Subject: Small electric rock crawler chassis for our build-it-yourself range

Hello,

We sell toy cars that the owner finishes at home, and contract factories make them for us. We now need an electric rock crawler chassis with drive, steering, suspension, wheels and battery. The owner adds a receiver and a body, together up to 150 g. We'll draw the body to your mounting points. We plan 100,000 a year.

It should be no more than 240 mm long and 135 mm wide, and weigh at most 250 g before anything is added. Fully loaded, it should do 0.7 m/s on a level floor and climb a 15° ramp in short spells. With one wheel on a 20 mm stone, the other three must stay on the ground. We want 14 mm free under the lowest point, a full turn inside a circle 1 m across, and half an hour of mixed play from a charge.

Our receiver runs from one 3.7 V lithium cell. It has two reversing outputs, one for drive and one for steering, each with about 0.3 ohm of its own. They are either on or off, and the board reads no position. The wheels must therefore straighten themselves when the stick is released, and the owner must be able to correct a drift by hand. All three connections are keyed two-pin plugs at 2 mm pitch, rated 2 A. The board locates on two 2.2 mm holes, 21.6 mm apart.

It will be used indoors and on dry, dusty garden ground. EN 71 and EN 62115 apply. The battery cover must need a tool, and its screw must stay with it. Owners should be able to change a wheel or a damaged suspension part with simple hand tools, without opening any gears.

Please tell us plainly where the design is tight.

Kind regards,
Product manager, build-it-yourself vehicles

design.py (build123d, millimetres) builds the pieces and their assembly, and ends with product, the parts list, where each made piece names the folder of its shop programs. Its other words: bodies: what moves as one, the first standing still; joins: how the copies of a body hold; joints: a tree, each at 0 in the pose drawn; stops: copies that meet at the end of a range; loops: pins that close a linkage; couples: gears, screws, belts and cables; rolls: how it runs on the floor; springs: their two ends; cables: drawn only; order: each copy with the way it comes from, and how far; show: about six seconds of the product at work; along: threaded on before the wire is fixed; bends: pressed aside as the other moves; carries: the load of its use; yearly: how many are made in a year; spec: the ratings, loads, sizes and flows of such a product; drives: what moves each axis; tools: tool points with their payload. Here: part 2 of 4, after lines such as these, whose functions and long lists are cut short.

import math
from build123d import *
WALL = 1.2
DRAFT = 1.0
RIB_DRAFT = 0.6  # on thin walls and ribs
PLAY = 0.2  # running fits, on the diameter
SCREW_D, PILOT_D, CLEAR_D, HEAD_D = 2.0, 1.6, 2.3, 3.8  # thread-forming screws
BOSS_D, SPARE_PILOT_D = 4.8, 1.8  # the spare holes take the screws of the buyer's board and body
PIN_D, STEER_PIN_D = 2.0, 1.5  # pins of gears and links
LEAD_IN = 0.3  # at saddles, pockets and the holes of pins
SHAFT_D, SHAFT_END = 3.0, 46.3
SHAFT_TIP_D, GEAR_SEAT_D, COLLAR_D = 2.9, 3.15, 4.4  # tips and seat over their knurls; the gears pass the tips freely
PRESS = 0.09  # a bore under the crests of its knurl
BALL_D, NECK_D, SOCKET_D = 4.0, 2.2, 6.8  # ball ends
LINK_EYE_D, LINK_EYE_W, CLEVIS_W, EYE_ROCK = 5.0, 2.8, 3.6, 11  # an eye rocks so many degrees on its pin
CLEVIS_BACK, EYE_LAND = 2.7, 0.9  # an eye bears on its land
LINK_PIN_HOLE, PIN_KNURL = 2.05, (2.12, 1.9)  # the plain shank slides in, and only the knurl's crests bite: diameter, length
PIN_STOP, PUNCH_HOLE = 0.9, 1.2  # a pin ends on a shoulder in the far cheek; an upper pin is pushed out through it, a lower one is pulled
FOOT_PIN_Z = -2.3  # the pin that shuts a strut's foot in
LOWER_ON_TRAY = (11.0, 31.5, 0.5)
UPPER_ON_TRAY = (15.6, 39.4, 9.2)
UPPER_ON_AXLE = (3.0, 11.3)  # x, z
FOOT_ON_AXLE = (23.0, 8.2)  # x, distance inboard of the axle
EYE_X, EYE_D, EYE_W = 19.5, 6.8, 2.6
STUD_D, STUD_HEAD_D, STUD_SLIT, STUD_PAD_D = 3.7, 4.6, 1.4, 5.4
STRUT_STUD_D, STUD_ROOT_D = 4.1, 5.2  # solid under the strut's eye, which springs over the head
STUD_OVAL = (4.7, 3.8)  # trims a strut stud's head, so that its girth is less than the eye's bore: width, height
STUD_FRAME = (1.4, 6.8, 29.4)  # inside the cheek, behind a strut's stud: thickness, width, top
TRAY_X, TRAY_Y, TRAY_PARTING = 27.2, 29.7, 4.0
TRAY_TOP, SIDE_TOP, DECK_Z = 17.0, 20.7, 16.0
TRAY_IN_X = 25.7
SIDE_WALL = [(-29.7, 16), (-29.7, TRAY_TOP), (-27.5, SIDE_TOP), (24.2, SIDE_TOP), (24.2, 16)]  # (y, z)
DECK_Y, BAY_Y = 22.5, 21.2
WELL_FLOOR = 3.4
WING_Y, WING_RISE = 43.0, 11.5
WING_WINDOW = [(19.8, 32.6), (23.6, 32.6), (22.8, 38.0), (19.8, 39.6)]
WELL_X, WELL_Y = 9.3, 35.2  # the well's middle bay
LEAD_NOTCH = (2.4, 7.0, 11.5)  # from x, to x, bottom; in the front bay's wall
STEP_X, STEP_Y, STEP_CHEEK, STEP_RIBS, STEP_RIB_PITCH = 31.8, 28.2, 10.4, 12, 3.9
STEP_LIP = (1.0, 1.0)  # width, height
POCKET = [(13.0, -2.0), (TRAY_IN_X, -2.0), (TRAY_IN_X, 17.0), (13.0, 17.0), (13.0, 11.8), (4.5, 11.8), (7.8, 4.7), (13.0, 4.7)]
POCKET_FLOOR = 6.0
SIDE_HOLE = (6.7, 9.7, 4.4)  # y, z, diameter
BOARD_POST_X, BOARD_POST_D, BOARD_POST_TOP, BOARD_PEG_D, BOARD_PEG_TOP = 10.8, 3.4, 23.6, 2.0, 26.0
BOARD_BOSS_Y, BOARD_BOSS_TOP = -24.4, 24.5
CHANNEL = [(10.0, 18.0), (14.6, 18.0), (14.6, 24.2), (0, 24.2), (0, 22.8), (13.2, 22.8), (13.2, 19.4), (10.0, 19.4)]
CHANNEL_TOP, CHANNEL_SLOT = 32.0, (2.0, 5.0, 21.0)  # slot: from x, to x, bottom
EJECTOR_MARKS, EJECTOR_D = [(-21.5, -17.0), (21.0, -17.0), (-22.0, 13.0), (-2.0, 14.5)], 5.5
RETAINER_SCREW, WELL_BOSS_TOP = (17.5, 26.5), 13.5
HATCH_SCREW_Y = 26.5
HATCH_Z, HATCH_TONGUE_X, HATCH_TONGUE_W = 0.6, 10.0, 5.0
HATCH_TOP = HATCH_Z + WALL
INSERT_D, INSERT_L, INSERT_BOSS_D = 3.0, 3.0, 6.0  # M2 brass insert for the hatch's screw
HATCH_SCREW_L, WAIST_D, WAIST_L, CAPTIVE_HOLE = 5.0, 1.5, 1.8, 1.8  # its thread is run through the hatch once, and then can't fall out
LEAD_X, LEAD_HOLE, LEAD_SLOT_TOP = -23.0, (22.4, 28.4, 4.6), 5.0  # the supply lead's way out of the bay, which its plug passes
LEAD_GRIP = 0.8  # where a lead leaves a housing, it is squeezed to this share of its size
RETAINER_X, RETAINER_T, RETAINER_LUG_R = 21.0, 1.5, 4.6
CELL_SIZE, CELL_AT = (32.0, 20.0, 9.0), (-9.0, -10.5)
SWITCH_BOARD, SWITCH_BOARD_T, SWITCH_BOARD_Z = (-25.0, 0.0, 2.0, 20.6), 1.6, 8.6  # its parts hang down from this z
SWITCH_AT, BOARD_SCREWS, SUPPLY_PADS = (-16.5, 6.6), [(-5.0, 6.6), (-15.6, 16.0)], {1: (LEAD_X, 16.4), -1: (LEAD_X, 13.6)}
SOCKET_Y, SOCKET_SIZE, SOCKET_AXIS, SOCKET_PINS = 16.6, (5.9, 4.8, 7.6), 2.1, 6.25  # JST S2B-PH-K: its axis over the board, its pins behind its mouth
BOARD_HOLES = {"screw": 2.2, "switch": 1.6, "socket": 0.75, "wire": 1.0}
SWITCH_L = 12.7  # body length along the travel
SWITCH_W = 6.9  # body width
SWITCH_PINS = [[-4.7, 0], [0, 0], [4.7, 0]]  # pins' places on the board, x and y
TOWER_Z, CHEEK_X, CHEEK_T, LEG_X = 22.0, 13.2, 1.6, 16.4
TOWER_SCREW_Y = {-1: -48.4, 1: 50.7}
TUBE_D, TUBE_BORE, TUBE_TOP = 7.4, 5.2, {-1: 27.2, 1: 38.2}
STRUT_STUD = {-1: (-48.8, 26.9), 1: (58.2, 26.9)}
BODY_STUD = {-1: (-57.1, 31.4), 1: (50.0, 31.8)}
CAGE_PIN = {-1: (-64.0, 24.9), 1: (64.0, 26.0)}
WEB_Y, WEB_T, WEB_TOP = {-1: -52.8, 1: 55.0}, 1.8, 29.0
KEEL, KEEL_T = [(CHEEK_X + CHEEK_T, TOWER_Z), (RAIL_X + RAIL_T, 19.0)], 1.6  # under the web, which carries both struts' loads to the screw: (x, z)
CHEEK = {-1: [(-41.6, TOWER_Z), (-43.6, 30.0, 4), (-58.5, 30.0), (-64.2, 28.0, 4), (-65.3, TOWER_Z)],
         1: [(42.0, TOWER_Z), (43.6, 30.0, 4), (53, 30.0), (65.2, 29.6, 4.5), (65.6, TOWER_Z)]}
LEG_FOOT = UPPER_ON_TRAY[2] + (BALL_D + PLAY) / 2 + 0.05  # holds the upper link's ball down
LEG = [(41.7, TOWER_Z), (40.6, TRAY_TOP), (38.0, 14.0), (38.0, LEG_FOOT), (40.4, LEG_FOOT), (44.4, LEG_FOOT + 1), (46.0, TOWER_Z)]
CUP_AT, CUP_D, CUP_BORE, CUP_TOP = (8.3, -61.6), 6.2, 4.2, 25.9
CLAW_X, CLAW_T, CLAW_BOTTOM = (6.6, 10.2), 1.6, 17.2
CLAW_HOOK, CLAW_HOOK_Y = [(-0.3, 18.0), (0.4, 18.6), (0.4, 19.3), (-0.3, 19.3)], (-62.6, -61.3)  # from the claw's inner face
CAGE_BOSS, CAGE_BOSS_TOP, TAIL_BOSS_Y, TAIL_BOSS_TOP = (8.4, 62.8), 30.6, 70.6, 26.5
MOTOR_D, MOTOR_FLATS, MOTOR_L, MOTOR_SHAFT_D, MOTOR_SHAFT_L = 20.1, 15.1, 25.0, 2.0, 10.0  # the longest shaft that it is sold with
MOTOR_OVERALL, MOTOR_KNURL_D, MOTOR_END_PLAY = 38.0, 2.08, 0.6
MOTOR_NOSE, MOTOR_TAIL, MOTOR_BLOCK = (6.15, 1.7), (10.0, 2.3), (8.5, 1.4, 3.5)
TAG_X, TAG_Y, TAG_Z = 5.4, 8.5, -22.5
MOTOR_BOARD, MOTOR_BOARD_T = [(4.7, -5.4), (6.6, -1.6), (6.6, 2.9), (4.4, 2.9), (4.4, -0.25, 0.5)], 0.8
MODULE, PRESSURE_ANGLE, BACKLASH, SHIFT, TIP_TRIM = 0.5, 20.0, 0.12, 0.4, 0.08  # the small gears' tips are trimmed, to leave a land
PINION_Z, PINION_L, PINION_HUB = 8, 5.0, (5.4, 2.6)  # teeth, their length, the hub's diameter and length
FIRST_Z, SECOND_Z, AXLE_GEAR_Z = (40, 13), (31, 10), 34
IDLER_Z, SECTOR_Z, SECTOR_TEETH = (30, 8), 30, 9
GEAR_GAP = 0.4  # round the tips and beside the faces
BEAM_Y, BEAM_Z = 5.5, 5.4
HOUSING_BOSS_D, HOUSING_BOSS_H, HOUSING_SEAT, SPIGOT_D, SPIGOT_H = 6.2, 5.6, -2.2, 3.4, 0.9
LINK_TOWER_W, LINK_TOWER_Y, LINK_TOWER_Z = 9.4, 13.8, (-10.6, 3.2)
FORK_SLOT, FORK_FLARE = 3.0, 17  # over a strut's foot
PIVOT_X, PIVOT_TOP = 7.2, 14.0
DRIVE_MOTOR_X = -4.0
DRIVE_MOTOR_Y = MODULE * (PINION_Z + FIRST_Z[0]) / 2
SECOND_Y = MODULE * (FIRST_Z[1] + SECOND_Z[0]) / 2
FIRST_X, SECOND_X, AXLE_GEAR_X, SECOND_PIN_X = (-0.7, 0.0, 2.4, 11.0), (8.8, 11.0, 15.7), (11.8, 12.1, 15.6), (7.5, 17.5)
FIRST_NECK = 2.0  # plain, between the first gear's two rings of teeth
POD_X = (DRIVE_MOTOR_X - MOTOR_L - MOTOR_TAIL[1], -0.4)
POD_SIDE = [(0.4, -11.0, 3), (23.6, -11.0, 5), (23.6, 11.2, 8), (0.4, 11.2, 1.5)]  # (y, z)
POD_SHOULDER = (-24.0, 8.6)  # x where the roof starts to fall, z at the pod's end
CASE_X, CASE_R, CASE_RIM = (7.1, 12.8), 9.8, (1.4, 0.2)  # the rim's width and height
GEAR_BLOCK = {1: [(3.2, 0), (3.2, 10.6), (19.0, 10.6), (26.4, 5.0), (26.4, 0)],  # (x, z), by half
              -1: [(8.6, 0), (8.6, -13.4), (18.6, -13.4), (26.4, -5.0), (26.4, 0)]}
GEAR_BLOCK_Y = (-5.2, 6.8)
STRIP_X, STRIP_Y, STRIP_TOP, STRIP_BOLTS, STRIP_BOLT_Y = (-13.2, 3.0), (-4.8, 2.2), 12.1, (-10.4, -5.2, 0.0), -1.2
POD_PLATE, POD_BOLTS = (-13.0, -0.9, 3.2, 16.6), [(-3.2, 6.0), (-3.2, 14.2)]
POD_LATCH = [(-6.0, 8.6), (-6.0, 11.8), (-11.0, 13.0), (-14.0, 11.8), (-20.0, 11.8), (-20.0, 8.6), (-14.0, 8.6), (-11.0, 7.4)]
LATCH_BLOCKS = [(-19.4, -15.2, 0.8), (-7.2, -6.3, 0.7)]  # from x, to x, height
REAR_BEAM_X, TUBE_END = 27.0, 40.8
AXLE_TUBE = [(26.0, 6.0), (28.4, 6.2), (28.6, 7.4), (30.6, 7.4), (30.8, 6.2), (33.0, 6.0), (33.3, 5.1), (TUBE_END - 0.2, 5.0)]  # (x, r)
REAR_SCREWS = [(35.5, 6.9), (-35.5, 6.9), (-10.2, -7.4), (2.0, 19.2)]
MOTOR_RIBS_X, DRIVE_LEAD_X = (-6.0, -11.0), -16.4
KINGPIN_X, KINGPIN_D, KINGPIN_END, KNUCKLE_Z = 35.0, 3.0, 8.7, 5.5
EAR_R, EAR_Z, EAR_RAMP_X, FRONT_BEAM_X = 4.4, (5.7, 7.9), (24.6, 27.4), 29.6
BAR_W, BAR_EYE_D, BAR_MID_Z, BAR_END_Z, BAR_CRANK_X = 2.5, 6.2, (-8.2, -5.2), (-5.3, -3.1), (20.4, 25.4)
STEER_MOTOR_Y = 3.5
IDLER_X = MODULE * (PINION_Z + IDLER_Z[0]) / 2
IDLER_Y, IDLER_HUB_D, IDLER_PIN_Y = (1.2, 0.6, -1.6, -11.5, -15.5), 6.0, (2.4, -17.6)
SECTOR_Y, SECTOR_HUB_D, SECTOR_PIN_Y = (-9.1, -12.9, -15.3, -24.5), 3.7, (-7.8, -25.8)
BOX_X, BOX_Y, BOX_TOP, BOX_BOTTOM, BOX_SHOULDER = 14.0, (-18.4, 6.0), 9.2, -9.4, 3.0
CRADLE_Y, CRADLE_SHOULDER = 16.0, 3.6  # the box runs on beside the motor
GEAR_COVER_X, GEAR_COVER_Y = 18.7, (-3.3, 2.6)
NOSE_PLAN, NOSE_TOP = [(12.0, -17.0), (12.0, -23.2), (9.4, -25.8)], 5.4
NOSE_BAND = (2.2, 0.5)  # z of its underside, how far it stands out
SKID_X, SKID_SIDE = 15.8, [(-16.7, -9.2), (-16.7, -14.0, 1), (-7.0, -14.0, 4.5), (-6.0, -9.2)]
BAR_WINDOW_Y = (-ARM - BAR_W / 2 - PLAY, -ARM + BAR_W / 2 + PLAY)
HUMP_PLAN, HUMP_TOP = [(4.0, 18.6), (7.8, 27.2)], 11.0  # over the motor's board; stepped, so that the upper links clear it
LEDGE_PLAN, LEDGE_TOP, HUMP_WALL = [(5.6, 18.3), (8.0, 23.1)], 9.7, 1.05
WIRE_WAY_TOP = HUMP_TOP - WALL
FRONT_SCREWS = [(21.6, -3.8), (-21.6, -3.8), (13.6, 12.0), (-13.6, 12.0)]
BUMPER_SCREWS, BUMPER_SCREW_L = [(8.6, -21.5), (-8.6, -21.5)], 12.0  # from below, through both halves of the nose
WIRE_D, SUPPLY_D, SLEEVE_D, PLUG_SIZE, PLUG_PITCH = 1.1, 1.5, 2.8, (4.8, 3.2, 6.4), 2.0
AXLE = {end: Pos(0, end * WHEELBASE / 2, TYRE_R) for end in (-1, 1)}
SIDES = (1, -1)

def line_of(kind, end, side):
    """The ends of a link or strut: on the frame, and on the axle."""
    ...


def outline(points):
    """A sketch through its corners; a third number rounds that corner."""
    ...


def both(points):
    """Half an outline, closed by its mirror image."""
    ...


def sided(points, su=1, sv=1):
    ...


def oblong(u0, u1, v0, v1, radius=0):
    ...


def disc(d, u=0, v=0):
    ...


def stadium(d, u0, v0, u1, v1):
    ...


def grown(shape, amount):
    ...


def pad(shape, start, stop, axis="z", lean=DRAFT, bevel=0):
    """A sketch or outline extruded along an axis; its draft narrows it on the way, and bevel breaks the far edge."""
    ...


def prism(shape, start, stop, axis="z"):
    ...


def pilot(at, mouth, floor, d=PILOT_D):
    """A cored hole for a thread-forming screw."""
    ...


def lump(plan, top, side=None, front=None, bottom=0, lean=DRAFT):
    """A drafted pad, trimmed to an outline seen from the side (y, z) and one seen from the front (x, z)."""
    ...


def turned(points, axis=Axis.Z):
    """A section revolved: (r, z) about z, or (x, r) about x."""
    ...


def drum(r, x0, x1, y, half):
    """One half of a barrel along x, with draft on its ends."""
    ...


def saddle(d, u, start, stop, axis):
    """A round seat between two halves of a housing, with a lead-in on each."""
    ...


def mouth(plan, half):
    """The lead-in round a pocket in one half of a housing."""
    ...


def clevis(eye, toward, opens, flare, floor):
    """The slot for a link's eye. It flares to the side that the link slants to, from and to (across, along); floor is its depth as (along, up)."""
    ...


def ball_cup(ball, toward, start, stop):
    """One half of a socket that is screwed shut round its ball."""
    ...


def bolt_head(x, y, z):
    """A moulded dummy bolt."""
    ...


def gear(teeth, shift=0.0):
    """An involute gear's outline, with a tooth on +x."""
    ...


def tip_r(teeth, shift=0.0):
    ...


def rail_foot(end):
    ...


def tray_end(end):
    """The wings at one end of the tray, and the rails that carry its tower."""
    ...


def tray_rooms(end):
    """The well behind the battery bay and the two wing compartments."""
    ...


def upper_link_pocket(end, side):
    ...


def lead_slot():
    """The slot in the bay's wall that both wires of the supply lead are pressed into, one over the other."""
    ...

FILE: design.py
def make_tray():
    with BuildPart() as tray:
        # body, with its raised sides and the deck over the battery bay
        plan = oblong(-TRAY_X, TRAY_X, -TRAY_Y, TRAY_Y)
        add(lump(plan, SIDE_TOP, side=[(-31, 0), (-31, TRAY_TOP), *SIDE_WALL[1:4], (SIDE_WALL[3][0], TRAY_TOP), (31, TRAY_TOP), (31, 0)], bottom=TRAY_PARTING, lean=RIB_DRAFT))
        add(pad(plan, TRAY_PARTING, 0))
        add([tray_end(end) for end in SIDES])
        add(pad(oblong(-TRAY_IN_X - 0.1, TRAY_IN_X + 0.1, -TRAY_Y - 1, SIDE_WALL[3][0] + 1), SIDE_TOP, TRAY_TOP), mode=Mode.SUBTRACT)
        add(prism(oblong(-TRAY_IN_X, TRAY_IN_X, -DECK_Y - 1, DECK_Y + 1), DECK_Z, TRAY_TOP), mode=Mode.SUBTRACT)
        add([room for end in SIDES for room in tray_rooms(end)], mode=Mode.SUBTRACT)
        # battery bay
        add(pad(oblong(-TRAY_IN_X, TRAY_IN_X, -BAY_Y, BAY_Y), 0, DECK_Z - WALL, lean=RIB_DRAFT), mode=Mode.SUBTRACT)
        for end in SIDES:
            add([pad(sided(oblong(-TRAY_IN_X, TRAY_IN_X, DECK_Y, TRAY_Y - WALL), 1, end), 0, WELL_FLOOR),
                 prism(sided(oblong(-RETAINER_X - 0.3, RETAINER_X + 0.3, TRAY_Y - 2, TRAY_Y + 1), 1, end), 0, LOWER_ON_TRAY[2])], mode=Mode.SUBTRACT)
        add(pad(grown(POCKET, WALL), DECK_Z - 0.5, POCKET_FLOOR - WALL, lean=RIB_DRAFT))
        add(pad(POCKET, DECK_Z, POCKET_FLOOR, lean=RIB_DRAFT), mode=Mode.SUBTRACT)
        (cx, cy), (cl, cw, _) = CELL_AT, CELL_SIZE
        fences = [oblong(cx - 6, cx + 10, cy + cw / 2 + 0.5, cy + cw / 2 + 1.8), oblong(cx + cl / 2 + 0.5, cx + cl / 2 + 1.8, -BAY_Y - 0.5, cy - 6)]
        add([pad(fence, DECK_Z - 0.5, HATCH_TOP, lean=RIB_DRAFT) for fence in fences])
        add([pad(disc(BOSS_D - 0.2, *at), DECK_Z - 0.5, SWITCH_BOARD_Z + SWITCH_BOARD_T) for at in BOARD_SCREWS])
        add([pilot(at, SWITCH_BOARD_Z + SWITCH_BOARD_T, DECK_Z - 0.9) for at in BOARD_SCREWS], mode=Mode.SUBTRACT)
        notches = [oblong(x - HATCH_TONGUE_W / 2 - PLAY, x + HATCH_TONGUE_W / 2 + PLAY, end * (BAY_Y - 0.5), end * (y + 0.5))
                   for x, y, end in ((HATCH_TONGUE_X, DECK_Y, -1), (-HATCH_TONGUE_X, DECK_Y, -1), (0, TRAY_Y, 1))]
        add([prism(notch, 0, HATCH_TOP) for notch in notches], mode=Mode.SUBTRACT)
        y0, y1, wide = LEAD_HOLE
        add([lead_slot(), prism(oblong(LEAD_X - wide / 2, LEAD_X + wide / 2, y0, y1), 0, WELL_FLOOR + WALL + 0.1)], mode=Mode.SUBTRACT)
        # side steps
        floor, tread = TRAY_PARTING - WALL / 2, TRAY_PARTING + WALL / 2
        for s in SIDES:
            add(prism(sided([(TRAY_X - 0.5, -STEP_Y), (STEP_X, -STEP_Y, 1.5), (STEP_X, STEP_Y, 1.5), (TRAY_X - 0.5, STEP_Y)], s), floor, tread))
            for end in SIDES:
                add(lump(sided(oblong(TRAY_X - 0.5, STEP_X, STEP_Y - WALL - 0.1, STEP_Y - 0.1), s, end), STEP_CHEEK, front=sided([(TRAY_X - 1, floor), (STEP_X - 1, floor), (STEP_X - 1, tread + 1), (TRAY_X, STEP_CHEEK), (TRAY_X - 1, STEP_CHEEK)], s), bottom=tread, lean=RIB_DRAFT))
            add(prism(sided(oblong(STEP_X - STEP_LIP[0], STEP_X, 1.5 - STEP_Y, STEP_Y - 1.5), s), tread, tread + STEP_LIP[1]))
            with Locations((s * (TRAY_X + STEP_X - 0.8) / 2, 0, tread)):
                with GridLocations(0, STEP_RIB_PITCH, 1, STEP_RIBS):
                    Box(STEP_X - TRAY_X + 0.2, STEP_RIB_PITCH - 1.2, 1.0)
        # posts, channels and bosses for the buyer's board
        for s in SIDES:
            add(pad(disc(BOARD_POST_D, s * BOARD_POST_X), DECK_Z, BOARD_POST_TOP))
            add(pad(disc(BOARD_PEG_D, s * BOARD_POST_X), BOARD_POST_TOP, BOARD_PEG_TOP, bevel=0.3))
        channel = sided(CHANNEL[:3], -1) + CHANNEL[2::-1] + CHANNEL[:4:-1] + sided(CHANNEL[5:], -1)
        add(pad(channel, DECK_Z, CHANNEL_TOP, lean=RIB_DRAFT))
        add(pad(oblong(-CHANNEL[1][0] - 0.3, CHANNEL[1][0] + 0.3, DECK_Y - 0.5, CHANNEL[2][1] + 0.2), WELL_FLOOR + 0.5, DECK_Z, lean=RIB_DRAFT))
        add(pad(oblong(-CHANNEL[5][0], CHANNEL[5][0], BAY_Y - 1, CHANNEL[4][1] + 0.1), 0, DECK_Z - WALL, lean=RIB_DRAFT), mode=Mode.SUBTRACT)
        x0, x1, bottom = CHANNEL_SLOT
        add([pad(sided(oblong(x0, x1, DECK_Y - 1, DECK_Y + 3), s), CHANNEL_TOP, bottom) for s in SIDES], mode=Mode.SUBTRACT)
        add(pad(disc(BOSS_D + 0.4, 0, BOARD_BOSS_Y), WELL_FLOOR + 0.5, BOARD_BOSS_TOP, lean=RIB_DRAFT))
        add(pilot((0, BOARD_BOSS_Y), BOARD_BOSS_TOP, BOARD_BOSS_TOP - 9, SPARE_PILOT_D), mode=Mode.SUBTRACT)
        add(pad(disc(2.8, 0, BOARD_BOSS_Y), WELL_FLOOR, BOARD_BOSS_TOP - 10.2), mode=Mode.SUBTRACT)
        add([prism(disc(EJECTOR_D, *at), DECK_Z - 0.1, DECK_Z) for at in EJECTOR_MARKS], mode=Mode.SUBTRACT)
        bosses, seat = [(s * RETAINER_SCREW[0], end * RETAINER_SCREW[1]) for s in SIDES for end in SIDES], LOWER_ON_TRAY[2]
        for x, y in bosses:
            add([pad(disc(BOSS_D - 0.4, x, y), TRAY_PARTING, z) for z in (WELL_BOSS_TOP, seat)])
            add(pad(oblong(x - 1.5, x + 1.5, y, math.copysign(TRAY_Y + 0.3, y)), WELL_FLOOR + 0.5, WELL_BOSS_TOP - 0.3, lean=RIB_DRAFT))  # tied to the nearest wall
        add([pilot(at, *span) for at in bosses for span in ((seat, seat + 5.6), (WELL_BOSS_TOP, seat + 6.8))], mode=Mode.SUBTRACT)
        add([pad(disc(INSERT_BOSS_D, 0, HATCH_SCREW_Y), TRAY_PARTING, z) for z in (WELL_BOSS_TOP, HATCH_TOP)])
        r, tip = INSERT_D / 2, HATCH_Z + HATCH_SCREW_L + 0.8
        socket = turned([(0, HATCH_TOP), (r + 0.2, HATCH_TOP), (r, HATCH_TOP + 0.2), (r, HATCH_TOP + INSERT_L), (CLEAR_D / 2, HATCH_TOP + INSERT_L), (CLEAR_D / 2, tip), (0, tip)])
        add([Pos(0, HATCH_SCREW_Y) * socket, pilot((0, HATCH_SCREW_Y), WELL_BOSS_TOP, tip + WALL, CLEAR_D)], mode=Mode.SUBTRACT)
        # hole and groove in the left wall
        y, z, d = SIDE_HOLE
        add(lump(oblong(TRAY_X - 0.45, TRAY_X + 1, y - d / 2, y + d / 2), TRAY_PARTING, side=stadium(d + 0.1, y, z, y, SIDE_TOP + d), bottom=SIDE_TOP, lean=RIB_DRAFT), mode=Mode.SUBTRACT)
        add(prism(disc(d - 0.4, y, z), TRAY_IN_X - 1, TRAY_X, "x"), mode=Mode.SUBTRACT)
        # seats of the links
        for end in SIDES:
            for s in SIDES:
                lower, upper = [Vector(s * x, end * y, z) for x, y, z in (LOWER_ON_TRAY, UPPER_ON_TRAY)]
                add(lump(disc(SOCKET_D, lower.X, lower.Y), lower.Z, side=both([(TRAY_Y + 0.6, WELL_FLOOR + 0.5), (WING_Y, WING_RISE + 0.4), (WING_Y, -1)]), bottom=8))
                add([pad(disc(SOCKET_D, upper.X, upper.Y), upper.Z + 0.6, z) for z in (upper.Z + BALL_D / 2, upper.Z - 3.3)])
                top, foot = line_of("lower", end, s)
                notch = pad(sided(oblong(CHEEK_X - 0.2, LEG_X + 0.2, WING_Y - 2, WING_Y + 1), s, end), TRAY_TOP, LEG_FOOT - 0.2, lean=RIB_DRAFT)  # for the tower's leg
                add([ball_cup(lower, foot - top, -1, 1.3), upper_link_pocket(end, s), notch, prism(sided(WING_WINDOW, s, end), WELL_FLOOR, WING_RISE + 1)], mode=Mode.SUBTRACT)
        add(pad(oblong(*LEAD_NOTCH[:2], 0.5 - WELL_Y, -WELL_Y - 2), TRAY_TOP, LEAD_NOTCH[2]), mode=Mode.SUBTRACT)
    return tray.part


def make_link_retainer():
    x, y, z = LOWER_ON_TRAY
    with BuildPart() as retainer:
        add(prism(both([(4.2, TRAY_Y - 0.2), (4.2, DECK_Y + 0.4), (RETAINER_X, DECK_Y + 0.4, 1.5), (RETAINER_X, TRAY_Y + 0.3, 1.5), (x + 3, TRAY_Y + 0.3), (x + 3, y + 1)]), z - RETAINER_T, z))
        for s in SIDES:
            add(lump(oblong(s * x - SOCKET_D / 2, s * x + SOCKET_D / 2, y - RETAINER_LUG_R, y + SOCKET_D / 2 + 0.2), z - RETAINER_LUG_R - 1, side=disc(2 * RETAINER_LUG_R + 0.4, y, z), bottom=z))
            top, foot = line_of("lower", 1, s)
            add(ball_cup(Vector(s * x, y, z), foot - top, -RETAINER_LUG_R - 1, 1), mode=Mode.SUBTRACT)
        with Locations(*[(s * RETAINER_SCREW[0], RETAINER_SCREW[1], z) for s in SIDES]):
            Hole(CLEAR_D / 2)
    return retainer.part


def make_hatch():
    x, y = TRAY_IN_X - 0.25, BAY_Y - 0.25
    with BuildPart() as hatch:
        with BuildSketch(Plane.XY.offset(HATCH_Z)):
            RectangleRounded(2 * x, 2 * y, 1)
            with Locations(*[(s * HATCH_TONGUE_X, -y - 1.5) for s in SIDES]):
                RectangleRounded(HATCH_TONGUE_W, 6, 1)
            add(stadium(HATCH_TONGUE_W, 0, y - 2, 0, HATCH_SCREW_Y))
            with Locations((0, HATCH_SCREW_Y)):
                Circle(CAPTIVE_HOLE / 2, mode=Mode.SUBTRACT)
            with Locations(SWITCH_AT):
                RectangleRounded(SWITCH_L + 1, SWITCH_W + 1, 0.6, mode=Mode.SUBTRACT)
        extrude(amount=WALL)
        with Locations((0, y - 8, HATCH_Z)):  # grip ribs
            with GridLocations(0, 2.5, 1, 3):
                Box(14, 1.0, 1.0)
    return hatch.part


def socket_pins():
    return [(SWITCH_BOARD[1] - SOCKET_PINS, SOCKET_Y + s * PLUG_PITCH / 2) for s in SIDES]


def make_switch_board():  # carries the cell's socket, the supply fuse and the switch; it lies upside down in the bay
    places = {"screw": BOARD_SCREWS, "switch": [(SWITCH_AT[0] + x, SWITCH_AT[1] + y) for x, y in SWITCH_PINS], "socket": socket_pins(), "wire": SUPPLY_PADS.values()}
    with BuildPart() as board:
        with BuildSketch():
            add(outline(sided(oblong(*SWITCH_BOARD), 1, -1)))
            for kind, d in BOARD_HOLES.items():
                with Locations(*sided(places[kind], 1, -1)):
                    Circle(d / 2, mode=Mode.SUBTRACT)
        extrude(amount=SWITCH_BOARD_T)
    return board.part


def make_motor_board():  # carries a motor's fuse and capacitor
    with BuildPart() as board:
        extrude(outline(both(MOTOR_BOARD)), MOTOR_BOARD_T, dir=(0, 0, 1))
    return board.part


def split_stud(y, z, side, strut=False):
    """A slit stud with a round head. Under a strut's eye it is thicker and solid, and its slit lies further out."""
    neck, r = EYE_X + EYE_W / 2 + 0.4, (STRUT_STUD_D if strut else STUD_D) / 2
    shoulder, root, slit = (EYE_X - EYE_W / 2 - 0.5, STUD_ROOT_D / 2, (neck - 0.5, neck + 0.8)) if strut else (CHEEK_X + CHEEK_T + 1.2, 2.4, (CHEEK_X + CHEEK_T + 1.5, neck + 0.6))
    with BuildPart() as stud:
        add(turned([(CHEEK_X + 0.9, 0), (CHEEK_X + 0.9, root), (shoulder, root), (shoulder, r + 0.2), (shoulder + 0.25, r), (neck, r), (neck, STUD_HEAD_D / 2),
                    (neck + 0.65, STUD_HEAD_D / 2, 0.8), (neck + 2.45, 0.9, 0.8), (neck + 2.45, 0)], Axis.X))
        if strut:  # an oval head, so that the eye passes it by bending and need not stretch
            with BuildSketch(Plane.YZ.offset(neck)):
                Circle(STUD_ROOT_D / 2)
                Ellipse(STUD_OVAL[0] / 2, STUD_OVAL[1] / 2, mode=Mode.SUBTRACT)
            extrude(amount=3, mode=Mode.SUBTRACT)
        add(prism(stadium(STUD_SLIT, slit[0], 0, slit[1], 0), -3, 3), mode=Mode.SUBTRACT)
    return Pos(0, y, z) * Rot(0, 0, 90 - 90 * side) * stud.part


def stud_recess(end, side):
    """The sunk panel in the frame behind a strut's stud."""
    (high, wide, top), y = STUD_FRAME, STRUT_STUD[end][0]
    return pad(sided(oblong(CHEEK_X - high - 0.4, CHEEK_X, y - wide / 2 + WALL, y + wide / 2 - WALL), side), KEEL[1][1], top - WALL)


def tower(end):
    """What both towers share: cheeks on legs, studs, a web, and the tube that takes the screw."""
    y, web = TOWER_SCREW_Y[end], WEB_Y[end]
    with BuildPart() as part:
        for s in SIDES:
            add(lump(sided(oblong(CHEEK_X, CHEEK_X + CHEEK_T, 38, 68), s, end), 35, side=CHEEK[end], bottom=TOWER_Z, lean=RIB_DRAFT))
            add(lump(sided(oblong(CHEEK_X, LEG_X, 36, 48), s, end), LEG_FOOT - 1, side=sided(LEG, end), bottom=TOWER_Z, lean=RIB_DRAFT))
            add(lump(sided(oblong(CHEEK_X + 0.5, LEG_X, 38, 45.2), s, end), 35, side=CHEEK[end], bottom=TOWER_Z, lean=RIB_DRAFT))
            for (u, v), proud in ((BODY_STUD[end], 0.6), (STRUT_STUD[end], 0.3)):  # pads behind the studs, drafted both ways from their middles
                crown = stadium(STUD_PAD_D + 0.1, u, v, u, TOWER_Z - 1)
                add(lump(sided(oblong(CHEEK_X, CHEEK_X + CHEEK_T, u - STUD_PAD_D / 2 + 0.2, u + STUD_PAD_D / 2 - 0.2), s), 35, side=crown, bottom=TOWER_Z, lean=RIB_DRAFT))
                plan = sided(oblong(CHEEK_X + 0.8, CHEEK_X + CHEEK_T + proud, u - STUD_PAD_D / 2, u + STUD_PAD_D / 2), s)
                add([pad(plan, v, TOWER_Z, lean=RIB_DRAFT), lump(plan, 35, side=crown, bottom=v, lean=RIB_DRAFT)])
            add([split_stud(*STRUT_STUD[end], s, strut=True), split_stud(*BODY_STUD[end], s)])
            (high, wide, top), u = STUD_FRAME, STRUT_STUD[end][0]
            add(pad(sided(oblong(CHEEK_X - high, CHEEK_X + 0.5, u - wide / 2, u + wide / 2), s), TOWER_Z, top, lean=RIB_DRAFT))
            add(pad(disc(2.0, *CAGE_PIN[end]), s * (CHEEK_X + 1.1), s * (LEG_X + 1), "x", lean=0, bevel=0.3))
        add(lump(oblong(-CHEEK_X - 0.5, CHEEK_X + 0.5, web - WEB_T / 2, web + WEB_T / 2), WEB_TOP, side=oblong(web - 1, web + 1, TOWER_Z - 2, WEB_TOP, 0.8), bottom=TOWER_Z))
        add(prism(oblong(-CHEEK_X - 0.5, CHEEK_X + 0.5, web, end * 64), TOWER_Z, TOWER_Z + WALL))
        keel = rail_foot(end)[0] + PLAY
        add(lump(sided(oblong(-LEG_X, LEG_X, keel, keel + KEEL_T), 1, end), KEEL[1][1] - 1, front=both(KEEL), bottom=TOWER_Z))
        add(pad(disc(TUBE_D + 0.2, 0, y), TOWER_Z, TUBE_TOP[end], lean=RIB_DRAFT))
        add(pad(oblong(-TUBE_BORE / 2, TUBE_BORE / 2, y, web), TOWER_Z, min(TUBE_TOP[end], WEB_TOP - 1) - 0.6))  # ties the tube to the web
        add(pad(disc(TUBE_BORE, 0, y), TUBE_TOP[end], TOWER_Z + WALL, lean=RIB_DRAFT), mode=Mode.SUBTRACT)
        add([prism(disc(CLEAR_D, 0, y), TOWER_Z, TOWER_Z + 2), *[stud_recess(end, s) for s in SIDES]], mode=Mode.SUBTRACT)
    return part.part


def hook_window(side):
    """The opening in a cup's floor through which the claws' hooks are moulded."""
    return prism(sided(oblong(CLAW_X[0] + CLAW_T / 2 - 0.1, CLAW_X[1] - CLAW_T / 2 + 0.1, *CLAW_HOOK_Y), side), CLAW_HOOK[-1][1], TOWER_Z + WALL + 0.5)


def make_front_tower():
    (x, y), (bar_y, bar_z) = CUP_AT, CAGE_PIN[-1]
    with BuildPart() as part:
        add(tower(-1))
        add(prism([(bar_y - 1.3, TOWER_Z), (bar_y + 1.3, TOWER_Z), (bar_y + 1.3, bar_z + 0.8, 1), (bar_y - 1.3, bar_z + 0.8, 1)], -CHEEK_X - 0.5, CHEEK_X + 0.5, "x"))
        for s in SIDES:
            add(pad(disc(CUP_D, s * x, y), TOWER_Z, CUP_TOP))
            add(prism(sided(oblong(CHEEK_X - 4.2, CHEEK_X + 0.5, WEB_Y[-1] - 3.0, WEB_Y[-1]), s), TOWER_Z + 0.5, WEB_TOP - 2.6))  # steps in the web's corners
            for claw in CLAW_X:
                add(lump(sided(oblong(claw - CLAW_T / 2, claw + CLAW_T / 2, bar_y - 1.2, y + 1), s), CLAW_BOTTOM, side=stadium(4.6, y - 1.3, CLAW_BOTTOM + 2.3, y - 1.3, TOWER_Z + 2), bottom=TOWER_Z))
            add([prism([(s * (claw + way * (CLAW_T / 2 + u)), z) for u, z in CLAW_HOOK], *CLAW_HOOK_Y, "y") for claw, way in zip(CLAW_X, SIDES)])
            add(prism(sided(oblong(CLAW_X[0] - CLAW_T / 2, CLAW_X[1] + CLAW_T / 2, bar_y - 1.8, bar_y), s), TOWER_Z, bar_z))  # plate over the claws
            add([pad(disc(CUP_BORE, s * x, y), CUP_TOP, TOWER_Z + WALL), hook_window(s)], mode=Mode.SUBTRACT)
        add(prism(oblong(-3, 3, y + 1, WEB_Y[-1] - 2.4, 1), TOWER_Z, TOWER_Z + WALL), mode=Mode.SUBTRACT)
    return part.part


def make_rear_tower():
    x, y = CAGE_BOSS
    bosses = [(x, y, CAGE_BOSS_TOP), (-x, y, CAGE_BOSS_TOP), (0, TAIL_BOSS_Y, TAIL_BOSS_TOP)]
    with BuildPart() as part:
        add(tower(1))
        add(prism(both([(x + 2, y), (x + 1, y + 2), (2, TAIL_BOSS_Y + 1)]), TOWER_Z, TOWER_Z + WALL))
        add([pad(stadium(WALL, s * x, y, 0, TAIL_BOSS_Y), TOWER_Z + 0.5, TAIL_BOSS_TOP - 1.5) for s in SIDES])
        add([pad(disc(BOSS_D + 0.2, u, v), TOWER_Z, top) for u, v, top in bosses])
        add([pilot((u, v), top, TOWER_Z + WALL, SPARE_PILOT_D) for u, v, top in bosses], mode=Mode.SUBTRACT)
        add(prism(oblong(-4, 4, WEB_Y[1] + 2.4, y, 1), TOWER_Z, TOWER_Z + WALL), mode=Mode.SUBTRACT)
    return part.part


# ---------------------------------------------------------------- what both axle housings share

def screw_bosses(places, half):
    return [pad(disc(HOUSING_BOSS_D, *at), 0, half * HOUSING_BOSS_H) for at in places]


def screw_holes(places, half):
    if half > 0:
        return [pilot(at, -SPIGOT_H, HOUSING_BOSS_H - 1) for at in places]
    head, spigot = (HEAD_D + 0.4) / 2, (SPIGOT_D + 0.1) / 2
    hole = turned([(0, 0), (spigot + 0.2, 0), (spigot, -0.3), (spigot, -SPIGOT_H - 0.1), (CLEAR_D / 2, -SPIGOT_H - 0.1), (CLEAR_D / 2, HOUSING_SEAT), (head, HOUSING_SEAT), (head + 0.15, -13), (0, -13)])
    return [Pos(*at) * hole for at in places]


def spigots(places):
    return [pad(disc(SPIGOT_D, *at), 0, -SPIGOT_H, lean=0, bevel=0.2) for at in places]


def on_axle(kind, end, side=1):
    """A link's or strut's end on the axle, and the way from there to the frame, in the axle's coordinates."""
    top, foot = line_of(kind, end, side)
    return foot - AXLE[end].position, top - foot


def pin_hole(at, x0, x1):
    """For a pin that goes in at x1, and stops short of the far face at x0."""
    r, side = LINK_PIN_HOLE / 2, math.copysign(1, x1 - x0)
    long = abs(x1 - x0)
    section = [(-0.5, 0), (-0.5, PUNCH_HOLE / 2), (PIN_STOP, PUNCH_HOLE / 2), (PIN_STOP, r), (long - 0.4, r), (long - 0.4 + LEAD_IN, r + LEAD_IN), (long + 1, r + LEAD_IN), (long + 1, 0)]
    return Pos(x0, at.Y, at.Z) * turned(sided(section, side), Axis.X)


def foot_pin(end):
    """Where the pin lies that keeps a strut's ball at the end of its channel."""
    foot = on_axle("strut", end)[0]
    return Vector(foot.X, foot.Y - end * math.sqrt(((BALL_D + PIN_D + PLAY) / 2) ** 2 - (FOOT_PIN_Z - foot.Z) ** 2), FOOT_PIN_Z)


def tower_pin_holes(end, side):
    x = FOOT_ON_AXLE[0]
    return [pin_hole(at, side * (x - LINK_TOWER_W / 2), side * (x + LINK_TOWER_W / 2)) for at in (on_axle("lower", end)[0], foot_pin(end))]


def foot_channel(end, side):
    """A strut's ball slides along it from the tray's side, once the axle is closed. Over the lower link it has no floor."""
    foot, eye, r = on_axle("strut", end, side)[0], on_axle("lower", end, side)[0], (BALL_D + PLAY) / 2
    floor, far = abs(eye.Y - foot.Y) + 1.3, LINK_TOWER_Y - abs(foot.Y)
    with BuildPart() as cut:
        extrude(Plane.XZ * stadium(2 * r, 0, 0, 0, 2 * r), far + 0.5, dir=(0, 1, 0))
        with BuildSketch(Plane.XZ):
            add(stadium(2 * r, 0, 0, 0, 2 * r))
            split(bisect_by=Plane.YZ)
        revolve(axis=Axis.Z, revolution_arc=-180)
        add(prism(both([(r, floor), (r, far - 0.6), (r + 0.5, far + 0.1), (r + 0.5, far + 0.5)]), eye.Z - foot.Z + LINK_EYE_D / 2 + 0.1, 2 * r))
    return Pos(foot) * Rot(0, 0, 90 + 90 * end) * cut.part


def link_towers(end, half):
    """The towers beside the beam. The lower half takes the lower link from below and the strut's foot from the side; the upper half's fork holds the foot down."""
    x0, x1, towers = FOOT_ON_AXLE[0] - LINK_TOWER_W / 2, FOOT_ON_AXLE[0] + LINK_TOWER_W / 2, []
    for s in SIDES:
        foot, (eye, toward) = on_axle("strut", end, s)[0], on_axle("lower", end, s)
        reach = LINK_TOWER_Y if half < 0 else FOOT_ON_AXLE[1] + 3.2
        with BuildPart() as part:
            add(pad(sided([(x0, BEAM_Y - 1.8), (x1, BEAM_Y - 1.8), (x1, reach, 0.8), (x0, reach, 0.8)], s, -end), 0, LINK_TOWER_Z[half > 0], lean=RIB_DRAFT))
            if half > 0:
                slot = stadium(FORK_SLOT, foot.X, foot.Y, foot.X, foot.Y - end * 6)
                add(pad(slot, 0, LINK_TOWER_Z[1], lean=-FORK_FLARE), mode=Mode.SUBTRACT)
            else:
                slot = clevis(eye, toward, -1, [(CLEVIS_W / 2, 1.0), (2.75, CLEVIS_BACK), (LINK_TOWER_W, CLEVIS_BACK)], [(1.2, -2.7), (5.0, -5.4)])
                add([foot_channel(end, s), slot, *tower_pin_holes(end, s)], mode=Mode.SUBTRACT)
        towers.append(part.part)
    return towers


def pivot_block(end, bottom):
    """The block on an upper half in which the upper links meet on one pin, and what to cut from it."""
    eye = on_axle("upper", end)[0]
    near, far = eye.Y + end * 4.2, eye.Y - end * CLEVIS_BACK
    block = lump(oblong(-PIVOT_X, PIVOT_X, near, far), PIVOT_TOP + 1, side=[(near + end * 0.1, -5), (near + end * 0.1, PIVOT_TOP, 2.2), (far, PIVOT_TOP, 1.5), (far, -5)], bottom=bottom)
    flare, floor = [(CLEVIS_W / 2, 0.8), (3.05, CLEVIS_BACK)], [(1.2, -2.7), (CLEVIS_BACK + 0.3, -2.0)]
    return block, [*[clevis(*on_axle("upper", end, s), 1, flare, floor) for s in SIDES], pin_hole(eye, -PIVOT_X, PIVOT_X)]


# ---------------------------------------------------------------- rear axle

def rear_mouths(half):
    """What opens the rear housing to the outside: the shaft's bearings, the motor's tail seat, and below, the way of the lead."""
    mouths = [saddle(SHAFT_D + PLAY, 0, -TUBE_END - 1, TUBE_END + 1, "x"), saddle(MOTOR_TAIL[0], DRIVE_MOTOR_Y, POD_X[0] - 1, DRIVE_MOTOR_X - MOTOR_L, "x")]
    return mouths if half > 0 else mouths + [pad(oblong(DRIVE_LEAD_X - 1.9, DRIVE_LEAD_X + 1.9, -BEAM_Y - 1, 7), 0, POD_SIDE[0][1] + WALL + 0.1)]

def rear_shell(half):
    """One half of the rear housing with its rooms and saddles: 1 the upper, -1 the lower."""
    face, back = DRIVE_MOTOR_X, DRIVE_MOTOR_X - MOTOR_L
    first, second, last = [tip_r(teeth, shift) + GEAR_GAP for teeth, shift in ((FIRST_Z[0], -SHIFT), (SECOND_Z[0], -SHIFT), (AXLE_GEAR_Z, -SHIFT))]
    pinion, small = tip_r(SECOND_Z[1], SHIFT) + GEAR_GAP, tip_r(FIRST_Z[1], SHIFT) + GEAR_GAP
    pod_front = [(POD_X[0] - 1, -12), (1, -12), (1, 12), (POD_SHOULDER[0] + 2, 12), (POD_X[0] - 1, POD_SHOULDER[1] - 0.4)]
    block = GEAR_BLOCK[half]
    with BuildPart() as shell:
        add(lump(oblong(*POD_X, POD_SIDE[0][0] + 0.1, POD_SIDE[1][0] - 0.1), half * 13, side=POD_SIDE, front=pod_front))
        add(pad(oblong(-REAR_BEAM_X, REAR_BEAM_X, -BEAM_Y, BEAM_Y), 0, half * BEAM_Z, bevel=1.2))
        add([drum(first + WALL, FIRST_X[0] - 1.5, FIRST_X[2] + 1.7, 0, half), drum(pinion + WALL, POD_X[1] - 1, CASE_X[0] + 1, DRIVE_MOTOR_Y, half), drum(small + WALL + 0.2, 3, CASE_X[1], 0, half)])
        add(lump(oblong(*CASE_X, -CASE_R, SECOND_Y + CASE_R + 1), half * 12, side=stadium(2 * CASE_R, 3.5, 0, SECOND_Y, 0)))
        panel = oblong(CASE_X[1] - CASE_RIM[1], CASE_X[1] + 1, 0, SECOND_Y + CASE_R)
        add(lump(panel, half * 12, side=stadium(2 * (CASE_R - CASE_RIM[0]), 3.5, 0, SECOND_Y, 0), lean=-DRAFT), mode=Mode.SUBTRACT)
        add([drum(last + WALL, SECOND_X[1] - WALL - 0.2, AXLE_GEAR_X[2] + 1.6, 0, half), drum(pinion + WALL, CASE_X[1] - 1, SECOND_PIN_X[1] + 1.2, SECOND_Y, half)])
        for s in SIDES:
            tube = turned(sided([(AXLE_TUBE[0][0], 0), *AXLE_TUBE, (TUBE_END, 0)], s), Axis.X)
            add(split(tube, Plane.XY, Keep.TOP if half > 0 else Keep.BOTTOM, mode=Mode.PRIVATE))
        add(screw_bosses(REAR_SCREWS, half) + link_towers(1, half))
        add(lump(oblong(block[0][0], block[-1][0], *GEAR_BLOCK_Y), half * 15, side=oblong(*GEAR_BLOCK_Y, -block[1][1], block[1][1], 1.5), front=block))
        if half > 0:
            add(pad(oblong(*STRIP_X, *STRIP_Y), 0, STRIP_TOP, bevel=0.8))
            add(pivot_block(1, 0)[0])
            add([pad(oblong(x0, x1, -BEAM_Y - 3.5, 0.5 - BEAM_Y), 0, BEAM_Z - 0.4) for x0, x1 in ((-PIVOT_X - 1.2, WALL - PIVOT_X), (PIVOT_X - WALL, PIVOT_X))])  # ties to the beam
        else:
            add(pad(oblong(DRIVE_LEAD_X - 4.4, DRIVE_LEAD_X + 3.2, -BEAM_Y + 0.1, 6), 0, POD_SIDE[0][1] + 0.2, bevel=0.6))
        # rooms
        pocket = oblong(back - 0.2, face + 0.2, DRIVE_MOTOR_Y - MOTOR_D / 2 - 0.15, DRIVE_MOTOR_Y + MOTOR_D / 2 + 0.15)
        rooms = [lump(pocket, half * 13, side=grown(POD_SIDE, -WALL), front=grown(pod_front, -WALL)), mouth(pocket, half),
                 drum(first, FIRST_X[0] - 0.2, FIRST_X[2] + GEAR_GAP, 0, half), drum(pinion, face + MOTOR_NOSE[1], face + MOTOR_SHAFT_L + MOTOR_END_PLAY, DRIVE_MOTOR_Y, half),
                 drum(small, FIRST_X[2], AXLE_GEAR_X[1], 0, half), drum(second, SECOND_X[0] - 0.3, SECOND_X[1] + GEAR_GAP, SECOND_Y, half),
                 drum(last, SECOND_X[1] - 0.1, AXLE_GEAR_X[2] + GEAR_GAP, 0, half), drum(pinion, SECOND_X[1], SECOND_X[2] + 0.25, SECOND_Y, half),
                 pad(oblong(WALL - REAR_BEAM_X, face, WALL - BEAM_Y, -WALL + 0.3), 0, half * (BEAM_Z - WALL)),
                 pad(oblong(SECOND_PIN_X[1], REAR_BEAM_X - WALL, WALL - BEAM_Y, BEAM_Y - WALL), 0, half * (BEAM_Z - WALL), bevel=0.7),
                 pad(oblong(back - 0.15, face + 0.1, -1.9, 3), 0, half * (BEAM_Z - WALL - 0.1)),
                 drum(3.7, REAR_BEAM_X - 2, TUBE_END - 2.4, 0, half), drum(3.7, 2.4 - TUBE_END, POD_X[0] - 0.4, 0, half)]
        hollow = [(x, z - half * 1.5) for x, z in block[1:4]]
        rooms += [lump(oblong(x0, x1, GEAR_BLOCK_Y[0] + WALL + 0.1, GEAR_BLOCK_Y[1] - WALL - 0.1), half * 15, front=[(0, -half), (0, hollow[0][1]), *hollow[1:], (hollow[2][0], -half)])
                  for x0, x1 in ((block[0][0] + WALL + 0.3, AXLE_GEAR_X[2]), (SECOND_PIN_X[1] + 0.1, REAR_BEAM_X - 2))]
        if half > 0:
            far = on_axle("upper", 1)[0].Y - CLEVIS_BACK + WALL + 0.1
            rooms += [pad(oblong(STRIP_X[0] + WALL, face - 0.1, STRIP_Y[0] + WALL + 0.1, -WALL + 0.2), 0, STRIP_TOP - 1.6)]
            rooms += [pad(oblong(x0, x1, far, -BEAM_Y - 3.6), 0, UPPER_ON_AXLE[1] - 3.9) for x0, x1 in ((WALL - PIVOT_X, FIRST_X[0] - 1.5), (FIRST_X[2] + 1.7, PIVOT_X - WALL))]
        add(rooms, mode=Mode.SUBTRACT)
        for x in MOTOR_RIBS_X:
            add(prism(oblong(x - 0.7, x + 0.7, DRIVE_MOTOR_Y - 6, DRIVE_MOTOR_Y + 4), half * MOTOR_FLATS / 2, half * 10.3))
        add([saddle(PIN_D, SECOND_Y, SECOND_PIN_X[0] - 0.05, SECOND_PIN_X[1] + 0.05, "x"), saddle(MOTOR_NOSE[0], DRIVE_MOTOR_Y, face, FIRST_X[1], "x"), *rear_mouths(half)], mode=Mode.SUBTRACT)
    return shell.part


def make_rear_upper_housing():
    roof = POD_SIDE[2][1]
    with BuildPart() as housing:
        add(rear_shell(1))
        add(prism(oblong(*POD_PLATE), roof - 0.6, roof + 0.4))
        add(pad(POD_LATCH, roof - 0.5, roof + 1.1, lean=0, bevel=0.3))
        add(prism(oblong(POD_LATCH[0][0] - 4.2, POD_LATCH[0][0] - 0.8, POD_LATCH[0][1] + 0.8, POD_LATCH[1][1] - 0.8), roof + 0.6, roof + 2), mode=Mode.SUBTRACT)
        add([prism(oblong(x0, x1, POD_LATCH[0][1] + 0.4, POD_LATCH[1][1] - 0.4), roof, roof + 1.1 + high) for x0, x1, high in LATCH_BLOCKS])
        add([bolt_head(x, STRIP_BOLT_Y, STRIP_TOP) for x in STRIP_BOLTS] + [bolt_head(*at, roof + 0.4) for at in POD_BOLTS])
        grip = POD_SIDE[0][1] + WALL + 0.1 + LEAD_GRIP * WIRE_D
        add(pad(oblong(DRIVE_LEAD_X - 1.65, DRIVE_LEAD_X + 1.65, -BEAM_Y, WALL - BEAM_Y), 0, grip, lean=RIB_DRAFT))  # shuts the lead's way and grips both its wires
        add(spigots(REAR_SCREWS))
        add(pivot_block(1, 0)[1] + screw_holes(REAR_SCREWS, 1), mode=Mode.SUBTRACT)
    return housing.part


def make_rear_lower_housing():
    with BuildPart() as housing:
        add(rear_shell(-1))
        add(screw_holes(REAR_SCREWS, -1), mode=Mode.SUBTRACT)
    return housing.part


def bore(d, start, stop):
    """A gear's bore, with a lead-in at both ends."""
    return turned([(0, start), (d / 2 + 0.2, start), (d / 2, start + 0.2), (d / 2, stop - 0.2), (d / 2 + 0.2, stop), (0, stop)])


def running_bore(shaft_d, start, stop, chamfer=0.2):
    """The bore of a gear that idles, drafted from both ends toward its middle."""
    waist = shaft_d / 2 + PLAY / 3
    wide = waist + (stop - start) / 2 * math.tan(math.radians(RIB_DRAFT))
    return turned([(0, start), (wide + chamfer, start), (wide, start + chamfer), (waist, (start + stop) / 2), (wide, stop - chamfer), (wide + chamfer, stop), (0, stop)])


def make_pinion():  # only its plain hub grips the shaft's knurl, and it is pressed on until both end flush
    hub_d, hub_l = PINION_HUB
    free, tight, stop = MOTOR_KNURL_D / 2, MOTOR_SHAFT_D / 2, PINION_L + hub_l
    with BuildPart() as pinion:
        extrude(gear(PINION_Z, SHIFT), PINION_L)
        add(prism(disc(hub_d), PINION_L, stop))
        add(turned([(0, 0), (free + 0.15, 0), (free, 0.15), (free, PINION_L + 0.2), (tight, PINION_L + 0.4), (tight, stop), (0, stop)]), mode=Mode.SUBTRACT)
    return pinion.part


def make_first_gear():  # idles on the rear shaft
    hub, start, step, stop = FIRST_X
    with BuildPart() as wheel:
        add([prism(disc(6), hub, start), prism(gear(FIRST_Z[0], -SHIFT), start, step), pad(disc(2 * tip_r(FIRST_Z[1], SHIFT) + 0.15), step, step + FIRST_NECK),
             prism(gear(FIRST_Z[1], SHIFT), step + FIRST_NECK, stop)])
        add(running_bore(SHAFT_D, hub, stop), mode=Mode.SUBTRACT)
    return wheel.part


def make_second_gear():
    start, step, stop = SECOND_X
    with BuildPart() as wheel:
        add([prism(gear(SECOND_Z[0], -SHIFT), start, step), prism(gear(SECOND_Z[1], SHIFT), step, stop)])
        add(running_bore(PIN_D, start, stop), mode=Mode.SUBTRACT)
    return wheel.part


def make_axle_gear():
    hub, start, stop = AXLE_GEAR_X
    with BuildPart() as wheel:
        add([prism(disc(6), hub, start), prism(gear(AXLE_GEAR_Z, -SHIFT), start, stop)])
        add(turned([(2.9, stop), (3.0, stop - 2.2), (6.0, stop - 2.2), (6.1, stop)]), mode=Mode.SUBTRACT)  # cored web
        add(bore(GEAR_SEAT_D - PRESS, hub, stop), mode=Mode.SUBTRACT)
    return wheel.part


# ---------------------------------------------------------------- front axle

def motor_section(grow=0.0):
    with BuildSketch() as sketch:
        Circle(MOTOR_D / 2 + grow)
        Rectangle(2 * MOTOR_D, MOTOR_FLATS + 2 * grow, mode=Mode.INTERSECT)
    return sketch.sketch


def shouldered(x, bottom, top, run, rise):
    """Front view of a box whose four long edges are bevelled."""
    return both([(x - run, bottom), (x + 0.3, bottom + rise), (x + 0.3, top - rise), (x - run, top)])


def front_mouths(half):
    """What opens the front housing to the outside: the motor's tail seat and the knuckles' forks; above, the ways of the wires; below, the tie bar's windows."""
    back = STEER_MOTOR_Y + MOTOR_L
    out = back + MOTOR_TAIL[1] + 1
    wires = [pad(sided(oblong(TAG_X - 0.6, TAG_X + 1.4, back - 1, out), s), 0, WIRE_WAY_TOP, lean=RIB_DRAFT) for s in SIDES]
    windows = [pad(oblong(-SKID_X - 1, SKID_X + 1, *BAR_WINDOW_Y), 0, BAR_MID_Z[0] - PLAY / 2, lean=RIB_DRAFT)]
    windows += [pad(sided(oblong(BOX_X - 0.25, SKID_X + 1, SKID_SIDE[0][0] - 0.2, SKID_SIDE[-1][0] + 0.2), s), 0, SKID_SIDE[0][1], lean=RIB_DRAFT) for s in SIDES]
    forks = [pad(sided(oblong(FRONT_BEAM_X - 0.2, KINGPIN_X + 6, -BEAM_Y - 1, BEAM_Y + 1), s), 0, half * EAR_Z[0], lean=RIB_DRAFT) for s in SIDES]
    return [saddle(MOTOR_TAIL[0], 0, back, out, "y"), *forks, *(wires if half > 0 else windows)]


def front_shell(half):
    """One half of the front housing with its rooms and saddles: 1 the upper, -1 the lower."""
    face, back = STEER_MOTOR_Y, STEER_MOTOR_Y + MOTOR_L
    tail, reach = back + MOTOR_TAIL[1], half * 16
    box = shouldered(BOX_X, BOX_BOTTOM, BOX_TOP, BOX_SHOULDER, BOX_SHOULDER) if half > 0 else oblong(-BOX_X - 1, BOX_X + 1, BOX_BOTTOM, 5)
    beam = sided(both([(FRONT_BEAM_X + 1, -1), (FRONT_BEAM_X + 1, EAR_Z[1]), (EAR_RAMP_X[1], EAR_Z[1]), (EAR_RAMP_X[0], BEAM_Z)]), 1, half)
    deep = MOTOR_FLATS / 2 + WALL + 0.05
    cradle = shouldered(BOX_X - 0.4, -deep, deep, CRADLE_SHOULDER, CRADLE_SHOULDER)
    nose, humps = NOSE_TOP if half > 0 else BOX_BOTTOM, ((HUMP_PLAN, HUMP_TOP), (LEDGE_PLAN, LEDGE_TOP))
    with BuildPart() as shell:
        add(lump(oblong(-BOX_X, BOX_X, *BOX_Y), reach, front=box))
        add(lump(oblong(-15, 15, face, tail), reach, front=motor_section(WALL + 0.05)))
        add(lump(oblong(0.4 - BOX_X, BOX_X - 0.4, face, CRADLE_Y), reach, front=cradle))
        add(lump(oblong(-GEAR_COVER_X, GEAR_COVER_X, *GEAR_COVER_Y), reach, front=shouldered(GEAR_COVER_X, BOX_BOTTOM + 0.1, BOX_TOP - 0.05, 6.6, 4.1)))
        add(lump(oblong(-FRONT_BEAM_X, FRONT_BEAM_X, -BEAM_Y, BEAM_Y), reach, front=beam))
        add(pad(both(NOSE_PLAN), 0, nose))
        for s in SIDES:
            ear = stadium(2 * EAR_R, s * (FRONT_BEAM_X + 2.6), 0, s * KINGPIN_X, 0) + outline(sided([(FRONT_BEAM_X - 1, -BEAM_Y + 0.3), (KINGPIN_X, -EAR_R), (KINGPIN_X, EAR_R), (FRONT_BEAM_X - 1, BEAM_Y - 0.3)], s))
            add(prism(ear, half * EAR_Z[0], half * EAR_Z[1]))
        add(screw_bosses(FRONT_SCREWS, half) + link_towers(-1, half))
        if half > 0:
            add(pad(grown(both(NOSE_PLAN), NOSE_BAND[1]), NOSE_BAND[0], NOSE_TOP, bevel=0.5))
            add([pad(both([*plan, (plan[-1][0], tail - 0.15)]), 5, top, bevel=0.3) for plan, top in humps])
        else:
            add(lump(oblong(-SKID_X, SKID_X, SKID_SIDE[0][0], SKID_SIDE[-1][0], 1.6), -16, side=SKID_SIDE, front=oblong(-SKID_X, SKID_X, SKID_SIDE[1][1] - 0.1, 0, 3), bottom=SKID_SIDE[0][1]))
        # rooms
        gears = IDLER_Y[4] - 0.3
        rooms = [lump(oblong(-15, 15, face - 0.15, back + 0.15), reach, front=motor_section(0.05)), mouth(oblong(-MOTOR_D / 2, MOTOR_D / 2, face - 0.15, back + 0.15), half),
                 lump(oblong(WALL - BOX_X, BOX_X - WALL, gears, IDLER_Y[0] + 0.2), reach, front=grown(box, -WALL)),
                 lump(oblong(0, GEAR_COVER_X, IDLER_Y[2] - GEAR_GAP, IDLER_Y[0] + 0.15), reach, front=disc(2 * (tip_r(IDLER_Z[0], -SHIFT) + 0.3), IDLER_X)),
                 pad(oblong(WALL - GEAR_COVER_X, 0, IDLER_Y[2] - GEAR_GAP, IDLER_Y[0] + 0.15), 0, half * 4.8),
                 pad(both([(6.8, gears + 1), (6.8, BOX_Y[0] - 0.9), (BUMPER_SCREWS[0][0], BUMPER_SCREWS[0][1]), (6.4, -23.0), (6.4, SECTOR_Y[3] - 0.3)]), 0, nose - half * WALL)
                 - [pad(disc(HOUSING_BOSS_D + 0.1, *at), half * 10, -half, lean=RIB_DRAFT) for at in BUMPER_SCREWS]]
        posts = [pad(disc(HOUSING_BOSS_D + 0.2, *at), half * 10, -half, lean=RIB_DRAFT) for at in FRONT_SCREWS[2:]]
        rooms += [lump(oblong(WALL + 0.4 - BOX_X, BOX_X - WALL - 0.4, face - 0.1, FRONT_SCREWS[2][1]), reach, front=grown(cradle, -WALL - 0.05)) - posts]
        rooms += [pad(sided([(GEAR_COVER_X + 0.3, 0.2), (25.6, 0.2), (25.6, WALL - BEAM_Y), (FRONT_BEAM_X - WALL - 0.2, WALL - BEAM_Y), (FRONT_BEAM_X - WALL - 0.2, BEAM_Y - WALL), (BOX_X - 1, BEAM_Y - WALL), (BOX_X - 1, GEAR_COVER_Y[1] + 0.2), (GEAR_COVER_X + 0.3, GEAR_COVER_Y[1] + 0.2)], s), 0, half * (BEAM_Z - WALL)) for s in SIDES]
        if half > 0:
            rooms += [pad(grown(both([*plan, (plan[-1][0], back + 0.2 + HUMP_WALL)]), -HUMP_WALL), 0, top - HUMP_WALL, lean=RIB_DRAFT) for plan, top in humps]
        else:
            rooms += [pad(oblong(WALL - BOX_X + 0.3, BOX_X - WALL - 0.3, SECTOR_Y[2] - 0.3, SECTOR_Y[0] + 0.2), BOX_BOTTOM + 2, SKID_SIDE[1][1] + 1.6, bevel=0.6)]
        add(rooms, mode=Mode.SUBTRACT)
        add(pad(oblong(-3, 3, SECTOR_Y[0] + 0.2, face - MOTOR_SHAFT_L - MOTOR_END_PLAY + 0.2), half * 8.6, 0, lean=RIB_DRAFT))  # saddle of the sector's pin
        add([saddle(STEER_PIN_D, 0, SECTOR_PIN_Y[0] + 0.05, SECTOR_PIN_Y[1] - 0.05, "y"), saddle(STEER_PIN_D, IDLER_X, IDLER_PIN_Y[0] + 0.05, IDLER_PIN_Y[1] - 0.05, "y"),
             saddle(MOTOR_NOSE[0], 0, face, IDLER_Y[1], "y"), *front_mouths(half)], mode=Mode.SUBTRACT)
        pivot = (KINGPIN_D + PLAY) / 2
        with Locations(*[(s * KINGPIN_X, 0) for s in SIDES]):
            add(turned(sided([(0, EAR_Z[0]), (pivot + 0.3, EAR_Z[0]), (pivot, EAR_Z[0] + 0.3), (pivot, EAR_Z[1]), (0, EAR_Z[1])], 1, half)), mode=Mode.SUBTRACT)
    return shell.part
